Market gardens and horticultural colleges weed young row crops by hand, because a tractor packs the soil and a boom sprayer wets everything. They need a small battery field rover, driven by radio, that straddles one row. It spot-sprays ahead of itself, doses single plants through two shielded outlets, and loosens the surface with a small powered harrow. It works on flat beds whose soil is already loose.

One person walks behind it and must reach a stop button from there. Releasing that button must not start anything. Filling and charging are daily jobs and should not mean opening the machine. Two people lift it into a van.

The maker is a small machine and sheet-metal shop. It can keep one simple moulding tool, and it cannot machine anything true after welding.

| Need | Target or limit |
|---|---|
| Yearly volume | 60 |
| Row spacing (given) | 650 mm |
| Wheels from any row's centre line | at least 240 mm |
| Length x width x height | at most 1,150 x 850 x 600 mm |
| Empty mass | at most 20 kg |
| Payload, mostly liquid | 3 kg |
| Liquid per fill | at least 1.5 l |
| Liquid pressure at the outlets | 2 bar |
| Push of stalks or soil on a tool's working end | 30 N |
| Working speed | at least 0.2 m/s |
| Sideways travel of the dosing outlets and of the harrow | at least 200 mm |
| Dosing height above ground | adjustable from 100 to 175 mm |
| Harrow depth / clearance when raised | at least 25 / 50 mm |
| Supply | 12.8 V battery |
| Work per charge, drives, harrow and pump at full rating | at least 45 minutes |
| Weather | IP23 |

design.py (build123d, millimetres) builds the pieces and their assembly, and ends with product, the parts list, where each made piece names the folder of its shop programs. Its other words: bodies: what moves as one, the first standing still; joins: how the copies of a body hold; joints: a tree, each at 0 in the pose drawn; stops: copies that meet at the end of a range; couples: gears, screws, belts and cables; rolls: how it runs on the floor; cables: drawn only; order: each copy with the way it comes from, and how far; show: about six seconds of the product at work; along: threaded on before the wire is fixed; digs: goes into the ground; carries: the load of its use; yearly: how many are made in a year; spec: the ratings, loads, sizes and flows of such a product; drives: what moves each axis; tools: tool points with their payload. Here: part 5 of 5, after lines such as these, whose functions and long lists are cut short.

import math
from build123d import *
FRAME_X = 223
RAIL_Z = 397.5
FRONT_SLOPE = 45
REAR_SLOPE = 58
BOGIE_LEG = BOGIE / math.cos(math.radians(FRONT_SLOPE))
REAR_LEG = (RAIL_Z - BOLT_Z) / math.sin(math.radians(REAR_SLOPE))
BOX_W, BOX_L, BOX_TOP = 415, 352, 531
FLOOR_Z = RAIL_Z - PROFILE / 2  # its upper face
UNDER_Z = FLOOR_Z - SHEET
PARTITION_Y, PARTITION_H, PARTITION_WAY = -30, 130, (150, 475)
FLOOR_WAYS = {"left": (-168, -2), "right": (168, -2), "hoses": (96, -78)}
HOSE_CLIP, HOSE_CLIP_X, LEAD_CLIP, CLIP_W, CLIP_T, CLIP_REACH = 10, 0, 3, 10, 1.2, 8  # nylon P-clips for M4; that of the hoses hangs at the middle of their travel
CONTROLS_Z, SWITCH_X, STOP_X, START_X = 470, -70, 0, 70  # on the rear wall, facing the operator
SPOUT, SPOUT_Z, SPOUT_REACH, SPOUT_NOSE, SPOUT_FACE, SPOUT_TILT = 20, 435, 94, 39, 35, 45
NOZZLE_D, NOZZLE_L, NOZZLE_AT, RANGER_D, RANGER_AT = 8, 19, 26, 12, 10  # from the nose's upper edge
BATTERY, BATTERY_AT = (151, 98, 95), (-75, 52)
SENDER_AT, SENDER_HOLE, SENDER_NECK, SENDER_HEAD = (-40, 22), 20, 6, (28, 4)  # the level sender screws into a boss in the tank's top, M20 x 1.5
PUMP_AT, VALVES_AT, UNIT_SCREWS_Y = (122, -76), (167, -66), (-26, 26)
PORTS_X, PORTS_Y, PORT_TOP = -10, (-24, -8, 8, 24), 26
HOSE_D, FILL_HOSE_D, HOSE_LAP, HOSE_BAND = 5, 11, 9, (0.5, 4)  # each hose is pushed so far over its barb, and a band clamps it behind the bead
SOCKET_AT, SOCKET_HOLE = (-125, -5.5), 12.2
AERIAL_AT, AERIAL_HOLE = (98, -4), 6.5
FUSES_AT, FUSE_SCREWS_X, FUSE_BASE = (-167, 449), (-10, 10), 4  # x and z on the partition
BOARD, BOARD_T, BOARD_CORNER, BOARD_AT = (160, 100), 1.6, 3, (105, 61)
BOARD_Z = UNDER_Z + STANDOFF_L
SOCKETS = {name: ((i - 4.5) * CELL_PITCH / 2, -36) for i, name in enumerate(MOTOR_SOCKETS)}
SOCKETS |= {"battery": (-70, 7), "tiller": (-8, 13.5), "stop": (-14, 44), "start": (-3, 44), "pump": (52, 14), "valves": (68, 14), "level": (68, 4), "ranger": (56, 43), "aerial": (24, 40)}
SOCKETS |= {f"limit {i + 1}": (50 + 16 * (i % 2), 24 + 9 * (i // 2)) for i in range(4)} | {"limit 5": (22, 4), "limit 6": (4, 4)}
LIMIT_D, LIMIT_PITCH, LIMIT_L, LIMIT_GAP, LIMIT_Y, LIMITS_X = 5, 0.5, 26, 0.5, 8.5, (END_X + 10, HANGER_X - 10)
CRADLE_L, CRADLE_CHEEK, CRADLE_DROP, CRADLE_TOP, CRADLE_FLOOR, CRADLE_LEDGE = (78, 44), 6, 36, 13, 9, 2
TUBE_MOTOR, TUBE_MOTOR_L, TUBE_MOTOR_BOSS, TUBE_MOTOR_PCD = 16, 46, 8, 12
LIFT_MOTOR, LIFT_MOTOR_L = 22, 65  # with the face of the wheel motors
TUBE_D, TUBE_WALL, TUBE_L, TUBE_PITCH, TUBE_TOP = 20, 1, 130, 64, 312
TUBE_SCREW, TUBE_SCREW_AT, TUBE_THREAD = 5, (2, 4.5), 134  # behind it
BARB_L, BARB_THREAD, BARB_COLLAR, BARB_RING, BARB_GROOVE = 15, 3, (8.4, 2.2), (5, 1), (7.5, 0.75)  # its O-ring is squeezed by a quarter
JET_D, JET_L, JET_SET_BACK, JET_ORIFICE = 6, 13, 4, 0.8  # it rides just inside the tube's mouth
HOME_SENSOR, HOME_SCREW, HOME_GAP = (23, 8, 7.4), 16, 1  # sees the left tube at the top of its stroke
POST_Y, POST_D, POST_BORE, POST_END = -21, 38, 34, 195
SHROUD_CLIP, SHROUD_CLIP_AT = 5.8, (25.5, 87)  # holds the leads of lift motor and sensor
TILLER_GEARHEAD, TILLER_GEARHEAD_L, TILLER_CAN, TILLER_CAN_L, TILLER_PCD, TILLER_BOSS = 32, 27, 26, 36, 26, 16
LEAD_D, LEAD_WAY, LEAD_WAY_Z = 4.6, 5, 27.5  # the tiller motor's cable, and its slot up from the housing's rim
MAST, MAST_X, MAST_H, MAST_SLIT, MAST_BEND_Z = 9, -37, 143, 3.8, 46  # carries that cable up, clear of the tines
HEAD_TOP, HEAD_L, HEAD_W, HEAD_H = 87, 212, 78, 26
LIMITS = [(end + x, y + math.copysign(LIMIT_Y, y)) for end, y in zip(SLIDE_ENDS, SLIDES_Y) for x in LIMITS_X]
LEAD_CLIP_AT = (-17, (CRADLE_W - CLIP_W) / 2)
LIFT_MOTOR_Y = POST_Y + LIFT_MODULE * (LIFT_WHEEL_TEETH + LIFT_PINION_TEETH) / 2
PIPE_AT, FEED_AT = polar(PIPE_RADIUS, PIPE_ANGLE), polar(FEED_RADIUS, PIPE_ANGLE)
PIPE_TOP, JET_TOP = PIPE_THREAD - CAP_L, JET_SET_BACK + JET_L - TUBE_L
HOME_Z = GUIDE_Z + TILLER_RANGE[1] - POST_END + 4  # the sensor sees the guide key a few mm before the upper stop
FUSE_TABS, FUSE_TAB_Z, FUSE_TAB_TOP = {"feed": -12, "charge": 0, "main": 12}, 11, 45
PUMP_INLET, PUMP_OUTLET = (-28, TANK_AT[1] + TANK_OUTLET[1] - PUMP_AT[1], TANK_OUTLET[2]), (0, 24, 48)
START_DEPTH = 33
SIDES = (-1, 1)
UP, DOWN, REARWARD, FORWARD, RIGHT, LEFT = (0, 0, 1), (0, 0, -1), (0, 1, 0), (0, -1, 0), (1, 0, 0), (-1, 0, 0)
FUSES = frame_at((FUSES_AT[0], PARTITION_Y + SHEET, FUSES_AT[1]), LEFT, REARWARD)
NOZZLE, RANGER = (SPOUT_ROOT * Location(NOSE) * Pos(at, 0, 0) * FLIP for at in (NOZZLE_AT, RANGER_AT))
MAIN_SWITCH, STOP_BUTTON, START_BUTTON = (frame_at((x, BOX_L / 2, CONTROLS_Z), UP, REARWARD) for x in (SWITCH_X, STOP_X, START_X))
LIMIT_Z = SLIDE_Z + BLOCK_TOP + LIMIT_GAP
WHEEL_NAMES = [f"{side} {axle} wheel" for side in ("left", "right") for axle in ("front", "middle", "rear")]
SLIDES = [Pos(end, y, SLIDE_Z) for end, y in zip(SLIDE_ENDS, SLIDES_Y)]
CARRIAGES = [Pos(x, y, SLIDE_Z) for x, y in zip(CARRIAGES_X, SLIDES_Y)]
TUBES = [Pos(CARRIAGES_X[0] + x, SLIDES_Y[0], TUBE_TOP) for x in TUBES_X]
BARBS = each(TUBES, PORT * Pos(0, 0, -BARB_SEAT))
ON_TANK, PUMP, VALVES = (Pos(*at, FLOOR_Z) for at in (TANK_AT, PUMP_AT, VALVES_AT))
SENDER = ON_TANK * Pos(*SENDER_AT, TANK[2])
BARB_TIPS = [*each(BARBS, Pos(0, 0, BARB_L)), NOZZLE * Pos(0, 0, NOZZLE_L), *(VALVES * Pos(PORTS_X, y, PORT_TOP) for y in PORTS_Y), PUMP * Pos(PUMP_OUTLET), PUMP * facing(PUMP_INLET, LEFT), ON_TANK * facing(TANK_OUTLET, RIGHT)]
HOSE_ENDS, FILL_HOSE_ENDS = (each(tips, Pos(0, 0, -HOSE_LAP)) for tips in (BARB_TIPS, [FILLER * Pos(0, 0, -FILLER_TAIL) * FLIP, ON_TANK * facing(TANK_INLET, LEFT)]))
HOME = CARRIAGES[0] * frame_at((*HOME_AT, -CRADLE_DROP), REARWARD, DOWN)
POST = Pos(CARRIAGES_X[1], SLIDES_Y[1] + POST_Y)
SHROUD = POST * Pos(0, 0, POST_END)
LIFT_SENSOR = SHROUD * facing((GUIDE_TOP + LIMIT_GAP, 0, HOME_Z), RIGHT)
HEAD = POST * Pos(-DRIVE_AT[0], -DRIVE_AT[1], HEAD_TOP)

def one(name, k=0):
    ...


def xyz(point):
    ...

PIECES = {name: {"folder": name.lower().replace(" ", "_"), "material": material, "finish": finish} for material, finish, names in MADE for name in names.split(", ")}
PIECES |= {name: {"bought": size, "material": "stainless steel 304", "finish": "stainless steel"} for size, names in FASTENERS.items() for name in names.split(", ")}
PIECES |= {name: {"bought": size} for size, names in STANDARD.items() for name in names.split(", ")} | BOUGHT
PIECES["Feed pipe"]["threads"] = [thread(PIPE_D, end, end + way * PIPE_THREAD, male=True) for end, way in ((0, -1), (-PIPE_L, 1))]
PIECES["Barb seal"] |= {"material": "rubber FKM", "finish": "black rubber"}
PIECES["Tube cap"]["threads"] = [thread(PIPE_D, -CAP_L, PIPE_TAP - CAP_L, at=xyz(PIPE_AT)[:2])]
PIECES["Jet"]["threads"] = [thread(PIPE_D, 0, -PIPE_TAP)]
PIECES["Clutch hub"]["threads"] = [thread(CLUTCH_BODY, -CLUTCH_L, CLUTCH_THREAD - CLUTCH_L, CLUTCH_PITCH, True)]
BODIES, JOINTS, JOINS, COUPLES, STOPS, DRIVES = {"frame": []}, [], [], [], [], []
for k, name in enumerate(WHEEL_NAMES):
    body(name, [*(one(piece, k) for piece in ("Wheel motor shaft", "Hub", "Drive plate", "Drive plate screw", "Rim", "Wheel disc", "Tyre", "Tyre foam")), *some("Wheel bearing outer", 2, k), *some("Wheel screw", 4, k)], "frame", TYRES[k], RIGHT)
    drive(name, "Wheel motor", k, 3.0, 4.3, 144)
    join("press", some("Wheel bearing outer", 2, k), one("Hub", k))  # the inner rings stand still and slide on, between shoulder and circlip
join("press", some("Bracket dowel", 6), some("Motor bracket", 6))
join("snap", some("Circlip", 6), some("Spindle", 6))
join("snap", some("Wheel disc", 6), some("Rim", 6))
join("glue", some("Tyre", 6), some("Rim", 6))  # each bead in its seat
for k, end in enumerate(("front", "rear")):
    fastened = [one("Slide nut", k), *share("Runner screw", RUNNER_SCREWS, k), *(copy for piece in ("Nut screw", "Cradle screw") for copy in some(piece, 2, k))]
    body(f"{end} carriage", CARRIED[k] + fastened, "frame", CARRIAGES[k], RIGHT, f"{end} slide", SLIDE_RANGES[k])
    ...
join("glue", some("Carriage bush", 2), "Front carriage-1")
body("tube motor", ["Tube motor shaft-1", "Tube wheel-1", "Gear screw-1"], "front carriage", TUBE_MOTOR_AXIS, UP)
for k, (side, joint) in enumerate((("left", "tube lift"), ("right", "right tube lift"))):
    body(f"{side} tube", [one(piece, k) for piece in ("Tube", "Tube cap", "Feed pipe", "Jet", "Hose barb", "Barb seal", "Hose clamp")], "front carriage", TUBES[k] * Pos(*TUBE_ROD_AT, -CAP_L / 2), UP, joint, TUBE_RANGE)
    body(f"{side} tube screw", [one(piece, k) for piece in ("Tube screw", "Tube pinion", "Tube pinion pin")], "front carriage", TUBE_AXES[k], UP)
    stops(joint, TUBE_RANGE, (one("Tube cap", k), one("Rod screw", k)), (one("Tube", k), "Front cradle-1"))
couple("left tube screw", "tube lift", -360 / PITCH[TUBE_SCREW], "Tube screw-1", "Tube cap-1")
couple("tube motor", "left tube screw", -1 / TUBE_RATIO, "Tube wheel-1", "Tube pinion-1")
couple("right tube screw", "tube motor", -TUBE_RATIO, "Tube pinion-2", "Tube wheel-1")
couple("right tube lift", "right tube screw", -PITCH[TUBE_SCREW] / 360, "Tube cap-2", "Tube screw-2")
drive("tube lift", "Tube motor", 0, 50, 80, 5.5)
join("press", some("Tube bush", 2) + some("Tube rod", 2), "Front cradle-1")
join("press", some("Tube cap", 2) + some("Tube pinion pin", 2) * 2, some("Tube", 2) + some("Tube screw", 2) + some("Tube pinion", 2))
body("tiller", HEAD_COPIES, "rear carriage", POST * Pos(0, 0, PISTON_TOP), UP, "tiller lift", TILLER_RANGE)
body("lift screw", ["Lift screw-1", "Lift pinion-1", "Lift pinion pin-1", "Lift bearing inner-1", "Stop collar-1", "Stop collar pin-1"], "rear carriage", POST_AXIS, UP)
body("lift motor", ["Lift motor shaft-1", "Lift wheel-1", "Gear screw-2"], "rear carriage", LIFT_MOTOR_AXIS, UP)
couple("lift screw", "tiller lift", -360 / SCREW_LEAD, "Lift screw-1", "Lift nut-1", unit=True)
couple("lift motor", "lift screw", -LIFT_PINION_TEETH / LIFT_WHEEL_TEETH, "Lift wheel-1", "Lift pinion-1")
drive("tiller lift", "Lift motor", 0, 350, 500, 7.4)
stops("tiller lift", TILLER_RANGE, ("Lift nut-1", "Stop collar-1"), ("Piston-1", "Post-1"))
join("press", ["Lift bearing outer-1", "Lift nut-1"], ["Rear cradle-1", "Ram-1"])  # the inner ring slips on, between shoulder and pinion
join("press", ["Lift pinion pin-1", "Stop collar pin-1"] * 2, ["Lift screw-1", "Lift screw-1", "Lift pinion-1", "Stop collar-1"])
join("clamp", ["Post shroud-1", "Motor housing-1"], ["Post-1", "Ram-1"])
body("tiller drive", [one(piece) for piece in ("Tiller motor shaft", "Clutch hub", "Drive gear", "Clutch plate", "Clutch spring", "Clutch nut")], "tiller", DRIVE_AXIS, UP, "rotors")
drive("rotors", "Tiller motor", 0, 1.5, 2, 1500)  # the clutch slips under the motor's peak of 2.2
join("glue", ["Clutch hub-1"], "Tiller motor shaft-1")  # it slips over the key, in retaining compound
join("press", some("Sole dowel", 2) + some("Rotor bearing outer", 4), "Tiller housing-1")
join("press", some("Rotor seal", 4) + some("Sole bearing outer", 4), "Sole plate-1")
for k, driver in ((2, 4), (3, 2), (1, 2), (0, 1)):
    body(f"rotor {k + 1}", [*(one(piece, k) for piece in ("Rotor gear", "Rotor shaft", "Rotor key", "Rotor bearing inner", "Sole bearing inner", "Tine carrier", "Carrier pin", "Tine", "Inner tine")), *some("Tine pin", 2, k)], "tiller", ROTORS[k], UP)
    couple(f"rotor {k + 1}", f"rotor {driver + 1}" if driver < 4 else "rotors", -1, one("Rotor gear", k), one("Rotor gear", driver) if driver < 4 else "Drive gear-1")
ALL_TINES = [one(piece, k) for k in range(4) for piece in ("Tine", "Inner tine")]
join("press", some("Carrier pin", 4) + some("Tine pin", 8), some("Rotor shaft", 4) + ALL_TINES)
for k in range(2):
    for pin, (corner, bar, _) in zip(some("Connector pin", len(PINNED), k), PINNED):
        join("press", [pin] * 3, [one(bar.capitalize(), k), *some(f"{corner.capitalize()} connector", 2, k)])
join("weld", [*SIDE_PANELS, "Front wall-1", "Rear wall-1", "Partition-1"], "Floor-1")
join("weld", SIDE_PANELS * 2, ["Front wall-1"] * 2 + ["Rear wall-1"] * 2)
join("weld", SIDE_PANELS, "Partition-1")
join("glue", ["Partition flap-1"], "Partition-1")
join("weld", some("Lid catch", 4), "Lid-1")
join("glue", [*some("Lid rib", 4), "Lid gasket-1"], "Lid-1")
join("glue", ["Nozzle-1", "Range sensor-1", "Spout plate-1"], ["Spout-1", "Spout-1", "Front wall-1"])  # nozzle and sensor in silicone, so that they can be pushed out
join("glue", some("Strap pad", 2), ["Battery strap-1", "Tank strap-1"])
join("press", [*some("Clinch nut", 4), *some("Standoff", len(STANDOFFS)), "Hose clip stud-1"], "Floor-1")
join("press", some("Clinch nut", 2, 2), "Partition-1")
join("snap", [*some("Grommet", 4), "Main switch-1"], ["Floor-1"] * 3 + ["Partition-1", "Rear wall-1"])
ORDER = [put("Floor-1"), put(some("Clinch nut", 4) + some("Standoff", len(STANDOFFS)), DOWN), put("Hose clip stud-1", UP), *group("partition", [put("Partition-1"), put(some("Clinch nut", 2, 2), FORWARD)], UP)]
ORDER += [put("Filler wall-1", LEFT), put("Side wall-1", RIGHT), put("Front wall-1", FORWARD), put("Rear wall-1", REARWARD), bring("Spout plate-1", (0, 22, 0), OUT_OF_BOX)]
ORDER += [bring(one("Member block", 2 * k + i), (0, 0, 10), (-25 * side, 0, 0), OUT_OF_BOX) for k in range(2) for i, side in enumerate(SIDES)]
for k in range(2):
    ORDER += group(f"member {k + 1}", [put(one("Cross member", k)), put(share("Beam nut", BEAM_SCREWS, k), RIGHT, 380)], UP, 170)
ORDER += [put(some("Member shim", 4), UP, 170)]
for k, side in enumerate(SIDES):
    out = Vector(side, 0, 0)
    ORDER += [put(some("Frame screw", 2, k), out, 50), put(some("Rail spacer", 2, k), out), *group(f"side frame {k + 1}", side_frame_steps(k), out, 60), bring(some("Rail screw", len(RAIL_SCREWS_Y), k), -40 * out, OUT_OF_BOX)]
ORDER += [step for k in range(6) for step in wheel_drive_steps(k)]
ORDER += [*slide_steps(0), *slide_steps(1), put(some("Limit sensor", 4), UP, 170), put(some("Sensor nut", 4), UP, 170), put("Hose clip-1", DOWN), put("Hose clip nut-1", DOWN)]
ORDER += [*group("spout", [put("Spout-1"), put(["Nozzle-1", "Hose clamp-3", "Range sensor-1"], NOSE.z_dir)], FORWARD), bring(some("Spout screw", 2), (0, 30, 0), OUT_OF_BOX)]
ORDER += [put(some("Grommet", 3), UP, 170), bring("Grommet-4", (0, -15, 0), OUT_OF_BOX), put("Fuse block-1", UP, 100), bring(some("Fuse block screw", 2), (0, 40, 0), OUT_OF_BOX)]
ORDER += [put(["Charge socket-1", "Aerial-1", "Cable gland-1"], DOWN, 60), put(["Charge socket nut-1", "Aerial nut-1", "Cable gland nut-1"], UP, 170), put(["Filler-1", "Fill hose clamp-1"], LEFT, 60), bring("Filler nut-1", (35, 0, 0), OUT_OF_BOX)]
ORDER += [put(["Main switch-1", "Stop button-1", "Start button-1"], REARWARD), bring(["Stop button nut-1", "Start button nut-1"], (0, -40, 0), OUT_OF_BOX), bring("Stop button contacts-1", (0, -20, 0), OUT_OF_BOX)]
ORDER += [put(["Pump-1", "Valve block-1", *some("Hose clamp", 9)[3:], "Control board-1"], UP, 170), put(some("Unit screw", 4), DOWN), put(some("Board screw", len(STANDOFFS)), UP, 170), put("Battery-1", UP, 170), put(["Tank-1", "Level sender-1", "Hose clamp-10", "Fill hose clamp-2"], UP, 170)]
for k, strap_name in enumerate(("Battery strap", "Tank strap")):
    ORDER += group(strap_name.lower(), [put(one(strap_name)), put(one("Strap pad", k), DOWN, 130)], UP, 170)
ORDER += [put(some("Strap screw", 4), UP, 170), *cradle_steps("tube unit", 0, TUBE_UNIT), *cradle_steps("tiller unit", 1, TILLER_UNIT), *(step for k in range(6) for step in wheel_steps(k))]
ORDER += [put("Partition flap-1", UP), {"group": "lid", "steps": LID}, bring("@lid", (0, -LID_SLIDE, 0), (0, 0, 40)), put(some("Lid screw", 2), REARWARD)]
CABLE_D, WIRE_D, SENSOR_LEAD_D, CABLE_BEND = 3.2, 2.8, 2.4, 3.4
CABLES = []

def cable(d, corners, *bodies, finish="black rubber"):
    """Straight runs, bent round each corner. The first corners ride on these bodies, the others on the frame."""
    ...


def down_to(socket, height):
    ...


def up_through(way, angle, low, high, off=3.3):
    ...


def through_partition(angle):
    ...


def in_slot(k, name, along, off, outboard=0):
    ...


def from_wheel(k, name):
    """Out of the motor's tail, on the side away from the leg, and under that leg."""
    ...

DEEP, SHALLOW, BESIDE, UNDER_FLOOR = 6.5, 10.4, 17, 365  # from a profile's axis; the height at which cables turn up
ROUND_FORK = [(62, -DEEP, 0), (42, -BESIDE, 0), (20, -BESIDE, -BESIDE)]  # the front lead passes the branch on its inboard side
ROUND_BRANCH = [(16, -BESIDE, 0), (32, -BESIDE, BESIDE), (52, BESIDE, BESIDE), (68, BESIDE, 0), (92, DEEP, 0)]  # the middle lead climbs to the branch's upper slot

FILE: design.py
for k, (side, name) in enumerate(zip(SIDES, ("left", "right"))):
    knee = lambda off: in_slot(k, "top rail", off * math.tan(math.radians(FRONT_SLOPE / 2)), -off)
    leave = lambda y, off, run: [(side * FRAME_X, y - run, RAIL_Z - off), (side * FRAME_X, y, UNDER_Z - 3.5)]
    hop = [in_slot(k, "lower leg", BOGIE_LEG - at, *rest) for at, *rest in ROUND_FORK] + [in_slot(k, "upper leg", at, min(off, -SHALLOW), out) for at, off, out in ROUND_FORK[::-1]]
    runs = {
        "front": [*from_wheel(k, "lower leg"), in_slot(k, "lower leg", 20, -BESIDE), in_slot(k, "lower leg", 44, -DEEP), *hop, knee(SHALLOW), *leave(-48, SHALLOW, 20)],
        "middle": [*from_wheel(k, "branch"), *(in_slot(k, "branch", BOGIE_LEG - at, *rest) for at, *rest in ROUND_BRANCH), in_slot(k, "branch", DEEP, DEEP), knee(DEEP), *leave(-14, DEEP, 30)],
        "rear": [*from_wheel(k, "rear leg"), in_slot(k, "rear leg", REAR_LEG - 20, -BESIDE), in_slot(k, "rear leg", REAR_LEG - 44, -DEEP), in_slot(k, "rear leg", DEEP * math.tan(math.radians(REAR_SLOPE / 2)), -DEEP), *leave(18, DEEP, -30)],
    }
    for i, (axle, angle) in enumerate((("front", -72), ("middle", 0), ("rear", 72))):
        height = 425 + 5 * side * (1 - i)
        cable(CABLE_D, [*runs[axle], *up_through(name, angle if side > 0 else 180 - angle, UNDER_FLOOR, height), *([(-140, -18, height), (20, -18, height)] if side < 0 else []), *down_to(f"{name} {axle}", height)])
for slide, end, name in zip(SLIDES, SIDES, ("front slide", "rear slide")):
    on_tray = [slide * Pos(x, -end * y, -3) for x, y in ((-20, 8.8), (-20, 23), (-58, 23))]
    cable(CABLE_D, [*on_tray, *up_through("right", end * 144, UNDER_FLOOR - 3, 438 + 2 * end), *down_to(name, 438 + 2 * end)])

# Each tool's leads and hoses hang from a clip, or from the mast, in a loop that is long enough for the whole slide and ends far above the tines
IN_GLAND, IN_CLIP = 3.8, -CRADLE_DROP - CLIP_T - LEAD_CLIP / 2
TUBE_LEAD = [CARRIAGES[0] * Pos(x, y, z) for x, y, z in ((TUBE_SCREW_AT[0] + 0.2 - TUBE_MOTOR / 2, TUBE_SCREW_AT[1], -69), (LEAD_CLIP_AT[0], TUBE_SCREW_AT[1], -69), (LEAD_CLIP_AT[0], TUBE_SCREW_AT[1], IN_CLIP), (LEAD_CLIP_AT[0], 58, IN_CLIP))]
cable(CABLE_D, [*TUBE_LEAD, (20, -44, 225), *up_through("gland", -35, 290, 447, IN_GLAND), *down_to("tube lift", 447)], *["front carriage"] * 4)
HOME_LEAD = [HOME * Pos(x, 0, HOME_SENSOR[2] / 2) for x in (HOME_SENSOR[0], HOME_SENSOR[0] + 24)]
cable(SENSOR_LEAD_D, [*HOME_LEAD, (10, -44, 225), *up_through("gland", -105, 290, 466, IN_GLAND), *down_to("limit 6", 466)], *["front carriage"] * 2)
CLIP_X, CLIP_Z = SHROUD_CLIP_AT
LIFT_LEAD = [SHROUD * Pos(x, y, CLIP_Z - 1.25) for x, y in ((LIFT_MOTOR / 2 - 0.2, LIFT_MOTOR_Y - POST_Y), (CLIP_X, LIFT_MOTOR_Y - POST_Y), (CLIP_X, -26))]
cable(CABLE_D, [*LIFT_LEAD, (28, 46, 220), *up_through("gland", 100, 290, 452, IN_GLAND), *down_to("tiller lift", 452)], *["rear carriage"] * 3)
SENSOR_LEAD = [LIFT_SENSOR * Pos(0, 0, LIMIT_L), *(SHROUD * Pos(x, y, z) for x, y, z in ((58, 0, HOME_Z), (58, 22, HOME_Z - 10), (CLIP_X, 22, CLIP_Z + 1.65), (CLIP_X, -32, CLIP_Z + 1.65)))]
cable(SENSOR_LEAD_D, [*SENSOR_LEAD, (38, 42, 226), *up_through("gland", 30, 290, 443, IN_GLAND), *down_to("limit 5", 443)], *["rear carriage"] * 5)
TILLER_LEAD = [POST * Pos(x, y, HEAD_TOP + z) for x, y, z in ((-TILLER_CAN / 2, 0, LEAD_WAY_Z), (MAST_X, 0, LEAD_WAY_Z), (MAST_X, 0, MAST_H + 24), (MAST_X, -40, MAST_H + 24))]
cable(LEAD_D, [*TILLER_LEAD, (-4, 36, 190), *up_through("gland", 180, 250, 460, IN_GLAND), *down_to("tiller", 460)], *["tiller"] * 4)
PORTS = [(VALVES_AT[0] + PORTS_X, VALVES_AT[1] + y) for y in PORTS_Y]
ON_PORT, HOSE = FLOOR_Z + PORT_TOP - HOSE_LAP, "clear"
for k, (barb, side) in enumerate(zip(BARBS, ("left", "right"))):
    (x, y, _), lane, level = xyz(barb * Pos(0, 0, 38)), FLOOR_WAYS["hoses"][1] + SIDES[k] * HOSE_D / 2, UNDER_Z - CLIP_T - HOSE_CLIP / 2
    loop = [HOSE_ENDS[k], barb * Pos(0, 0, 38), (x, y, 230), *((HOSE_CLIP_X + dx, lane, z) for dx, z in ((10 * k - 60, 230), (10 * k - 60, level), (22, level), (52, 357)))]
    cable(HOSE_D, [*loop, *up_through("hoses", 90 * SIDES[k], 357, 448 + 7 * k, HOSE_D / 2), (*PORTS[k + 1], 448 + 7 * k), (*PORTS[k + 1], ON_PORT)], *[f"{side} tube"] * 3, finish=HOSE)


def up_spout(fitting, length, x, z, reach):
    """From a fitting in the nose, round the crook and back along the spout."""
    start = (fitting * Pos(0, 0, length)).position
    rise = SPOUT_Z + z - start.Z
    return [start, (x, start.Y + rise, SPOUT_Z + z), (x, reach, SPOUT_Z + z)]


cable(HOSE_D, [*up_spout(NOZZLE, NOZZLE_L - HOSE_LAP, 0, -1.8, -135), (110, -135, SPOUT_Z - 1.8), (*PORTS[0], SPOUT_Z), (*PORTS[0], ON_PORT)], finish=HOSE)
cable(HOSE_D, [HOSE_ENDS[-3], PUMP * Pos(*PUMP_OUTLET[:2], 70), (*PORTS[3], FLOOR_Z + 70), (*PORTS[3], ON_PORT)], finish=HOSE)
cable(HOSE_D, [HOSE_ENDS[-2], BARB_TIPS[-2], BARB_TIPS[-1], HOSE_ENDS[-1]], finish=HOSE)
cable(FILL_HOSE_D, FILL_HOSE_ENDS, finish=HOSE)

HIGH_RUN = PARTITION_WAY[1]
WET_LEADS = {
    "ranger": [*up_spout(RANGER, 16, 0, 2.6, -160), (0, -150, HIGH_RUN), (120, -140, HIGH_RUN)],
    "level": [SENDER * Pos(0, 0, SENDER_HEAD[1]), SENDER * Pos(0, 0, 14), SENDER * Pos(180, 0, 14), (140, -85, HIGH_RUN + 15)],
    "limit 1": [(*LIMITS[0], LIMIT_Z + LIMIT_L), (*LIMITS[0], HIGH_RUN + 5), (130, LIMITS[0][1], HIGH_RUN + 5)],
    "limit 2": [(*LIMITS[1], LIMIT_Z + LIMIT_L), (*LIMITS[1], HIGH_RUN)],
    "valves": [(VALVES_AT[0] + 8, VALVES_AT[1] - 19, FLOOR_Z + 42), (VALVES_AT[0] + 8, VALVES_AT[1] - 19, HIGH_RUN - 4)],
    "pump": [PUMP * Pos(0, -28, 35.5), PUMP * Pos(0, -28, HIGH_RUN - FLOOR_Z - 4)],
}
for (name, run), angle in zip(WET_LEADS.items(), (180, 120, 60, 0, -60, -120)):
    way = through_partition(angle)
    cable(SENSOR_LEAD_D, [*run, *way, *down_to(name, way[1][2])])
for k in (2, 3):
    cable(SENSOR_LEAD_D, [(*LIMITS[k], LIMIT_Z + LIMIT_L), (*LIMITS[k], 422 + 2 * k), *([(110, 124, 426)] if k == 2 else []), *down_to(f"limit {k + 1}", 422 + 2 * k)])
cable(CABLE_D, [STOP_BUTTON * Pos(0, 0, -47), (STOP_X, 112, CONTROLS_Z), *down_to("stop", CONTROLS_Z)])
cable(CABLE_D, [START_BUTTON * Pos(0, 0, -START_DEPTH), (START_X, 126, CONTROLS_Z), *down_to("start", CONTROLS_Z)])
cable(1.4, [(*AERIAL_AT, UNDER_Z + 9), (*AERIAL_AT, 412), (BOARD_AT[0] + SOCKETS["aerial"][0], BOARD_AT[1] + SOCKETS["aerial"][1], 412), (BOARD_AT[0] + SOCKETS["aerial"][0], BOARD_AT[1] + SOCKETS["aerial"][1], BOARD_Z + BOARD_T + 3)])

TAB_X, TAB_TOP = BATTERY_AT[0] + 15 - BATTERY[0] / 2, FLOOR_Z + BATTERY[2] + 8
PLUS, MINUS = ((TAB_X, BATTERY_AT[1] + y) for y in (25, -25))
SWITCH_TABS = [(SWITCH_X + x, BOX_L / 2 - 25) for x in (-3.5, 3.5)]
(PLUG_X, PLUG_Y, _), PLUG_Z = down_to("battery", 0)[0], BOARD_Z + BOARD_T + 16


def wire(start, low, end, end_low, height, finish, d=WIRE_D):
    """Up from one terminal, across, and down to another."""
    cable(d, [(*start, low), (*start, height), (*end, height), (*end, end_low)], finish=finish)


FEED, CHARGE, MAIN = (xyz(FUSES * Pos(x, 0, FUSE_TAB_Z))[:2] for x in FUSE_TABS.values())
FUSE_TOP = FUSES_AT[1] + FUSE_TAB_TOP
wire(PLUS, TAB_TOP, FEED, FUSE_TOP, 512, "red rubber")
for (x, y), end, low, height in zip(SWITCH_TABS, (MAIN, (PLUG_X, PLUG_Y + 3.6)), (FUSE_TOP, PLUG_Z), (506, 508)):
    cable(WIRE_D, [(x, y, CONTROLS_Z), (x, y - 14, CONTROLS_Z), (x, y - 14, height), (*end, height), (*end, low)], finish="red rubber")
wire(MINUS, TAB_TOP, (PLUG_X, PLUG_Y - 3.6), PLUG_Z, 502, "black rubber")
wire((SOCKET_AT[0], SOCKET_AT[1] - 2), UNDER_Z + 14, CHARGE, FUSE_TOP, 502, "red rubber", 1.8)
wire((SOCKET_AT[0], SOCKET_AT[1] + 2), UNDER_Z + 14, (MINUS[0] - 2.4, MINUS[1]), TAB_TOP, 497, "black rubber", 1.8)

product = {
    "name": "Six-wheeled field rover with spot sprayer and power harrow",
    "yearly": 60,
    "pieces": PIECES,
    "bodies": BODIES,
    "joins": JOINS,
    "joints": JOINTS,
    "stops": STOPS,
    "couples": COUPLES,
    "drives": DRIVES,
    "tools": [{"on": "Tube-1", "at": xyz(TUBES[0] * Pos(0, 0, -TUBE_L)), "payload_kg": 3}, {"on": "Sole plate-1", "at": xyz(HEAD * Pos(0, 0, -HEAD_H)), "payload_kg": 3}],
    "carries": [{"on": ["Floor-1"], "newtons": 30}],
    "rolls": {"along": list(FORWARD), "wheels": [[name, one("Tyre", k)] for k, name in enumerate(WHEEL_NAMES)]},
    "digs": ALL_TINES,
    # Battery rail: 12.8 V LiFePO4, through the block's 20 A fuse, the main switch and the board's 15 A fuse; 2.5 mm2 wires and an XT60 plug. The charge socket has the block's 5 A fuse.
    # Motor rail: 12.8 V, 13 A with wheels, harrow and pump at their ratings. The radio controller reads its current on a 5 milliohm shunt and throttles the drives at 14 A.
    # It comes through two relays in series, K1 and then K2; each coil has its own closed contact of the stop button, and is fed by the start button and from then on by the rail itself. After a stop it stays dead until start is pressed.
    # At a start K2 closes first, on a dead link, and the rail charges through 22 ohm (0.6 A); K1 closes once it is within 1.5 V. A controller reads the stop button, the link and the rail, and refuses a start if either relay has stuck.
    # It clears all commands at a stop. K2's rest contact then shorts the rail through 1 ohm, so that the motors brake through their bridges' diodes, also with the main switch off.
    # Sensor rail: 12.8 V behind a resettable 0.75 A fuse, ahead of the 15 A fuse. It carries the limit and home sensors, the start button and the converter.
    # Logic rail: 3.3 V, 1 A, from that converter. It carries the radio controller, five motor controllers, ten encoders and the range sensor.
    # Six wheel motors and the tiller's lift motor at 2 A, two slide motors and the tube motor at 1.5 A: one current-limited DRV8871 each, and one six-core cable each (motor, encoder supply, A, B).
    # Tiller motor: its own driver, 6 A, behind a 7.5 A fuse, on a five-core cable (supply, speed, direction, tacho); it backs out when its current shows that the clutch slips. Pump and three valves: a resettable 1.5 A fuse and one MOSFET each, on a two-core and a four-core cable; the controller opens only one valve at a time.
    # Four limit sensors, two home sensors and the range sensor: inputs of the controllers, on three- and four-core cables. Stop button: four cores. Start button: two. Aerial: coaxial lead.
    # Level sender: two cores to an analogue input; the board's buzzer sounds at 1.7 l, before the tank overflows, and the radio reports the level.
    # Plugs: JST EH on the two buttons, ZH on range sensor and level sender, VH on the tiller motor, PH on the other motors, pump, valves and 12 V sensors. Plugs that are alike have one pin-out.
    "cables": CABLES,
    "order": ORDER,
    "show": [
        {"move": {"tiller lift": 55}, "seconds": 0.8},
        {"move": {"roll": 300}, "seconds": 1.4},
        {"move": {"front slide": -120, "rear slide": 80}, "seconds": 1},
        {"move": {"tube lift": -95, "tiller lift": -25, "rotors": 720}, "seconds": 1.2},
        {"move": {"rear slide": -100, "rotors": 2160}, "seconds": 1.4, "steady": True},
        {"move": {"tube lift": 0, "tiller lift": 0, "front slide": 0, "rear slide": 0}, "seconds": 1},
    ],
    "spec": {
        "grams": 17200,
        "size": [753, 1010, 531],
        "volts": 12.8,
        "ip": 23,
        "flows": [{"of": "water", "bar": 2, "in": xyz(barb * Pos(0, 0, BARB_L - 1)), "out": xyz(tube * Pos(*PIPE_AT, JET_TOP - JET_L + 0.5)), "bore": 0.6} for barb, tube in zip(BARBS, TUBES)],
    },
}
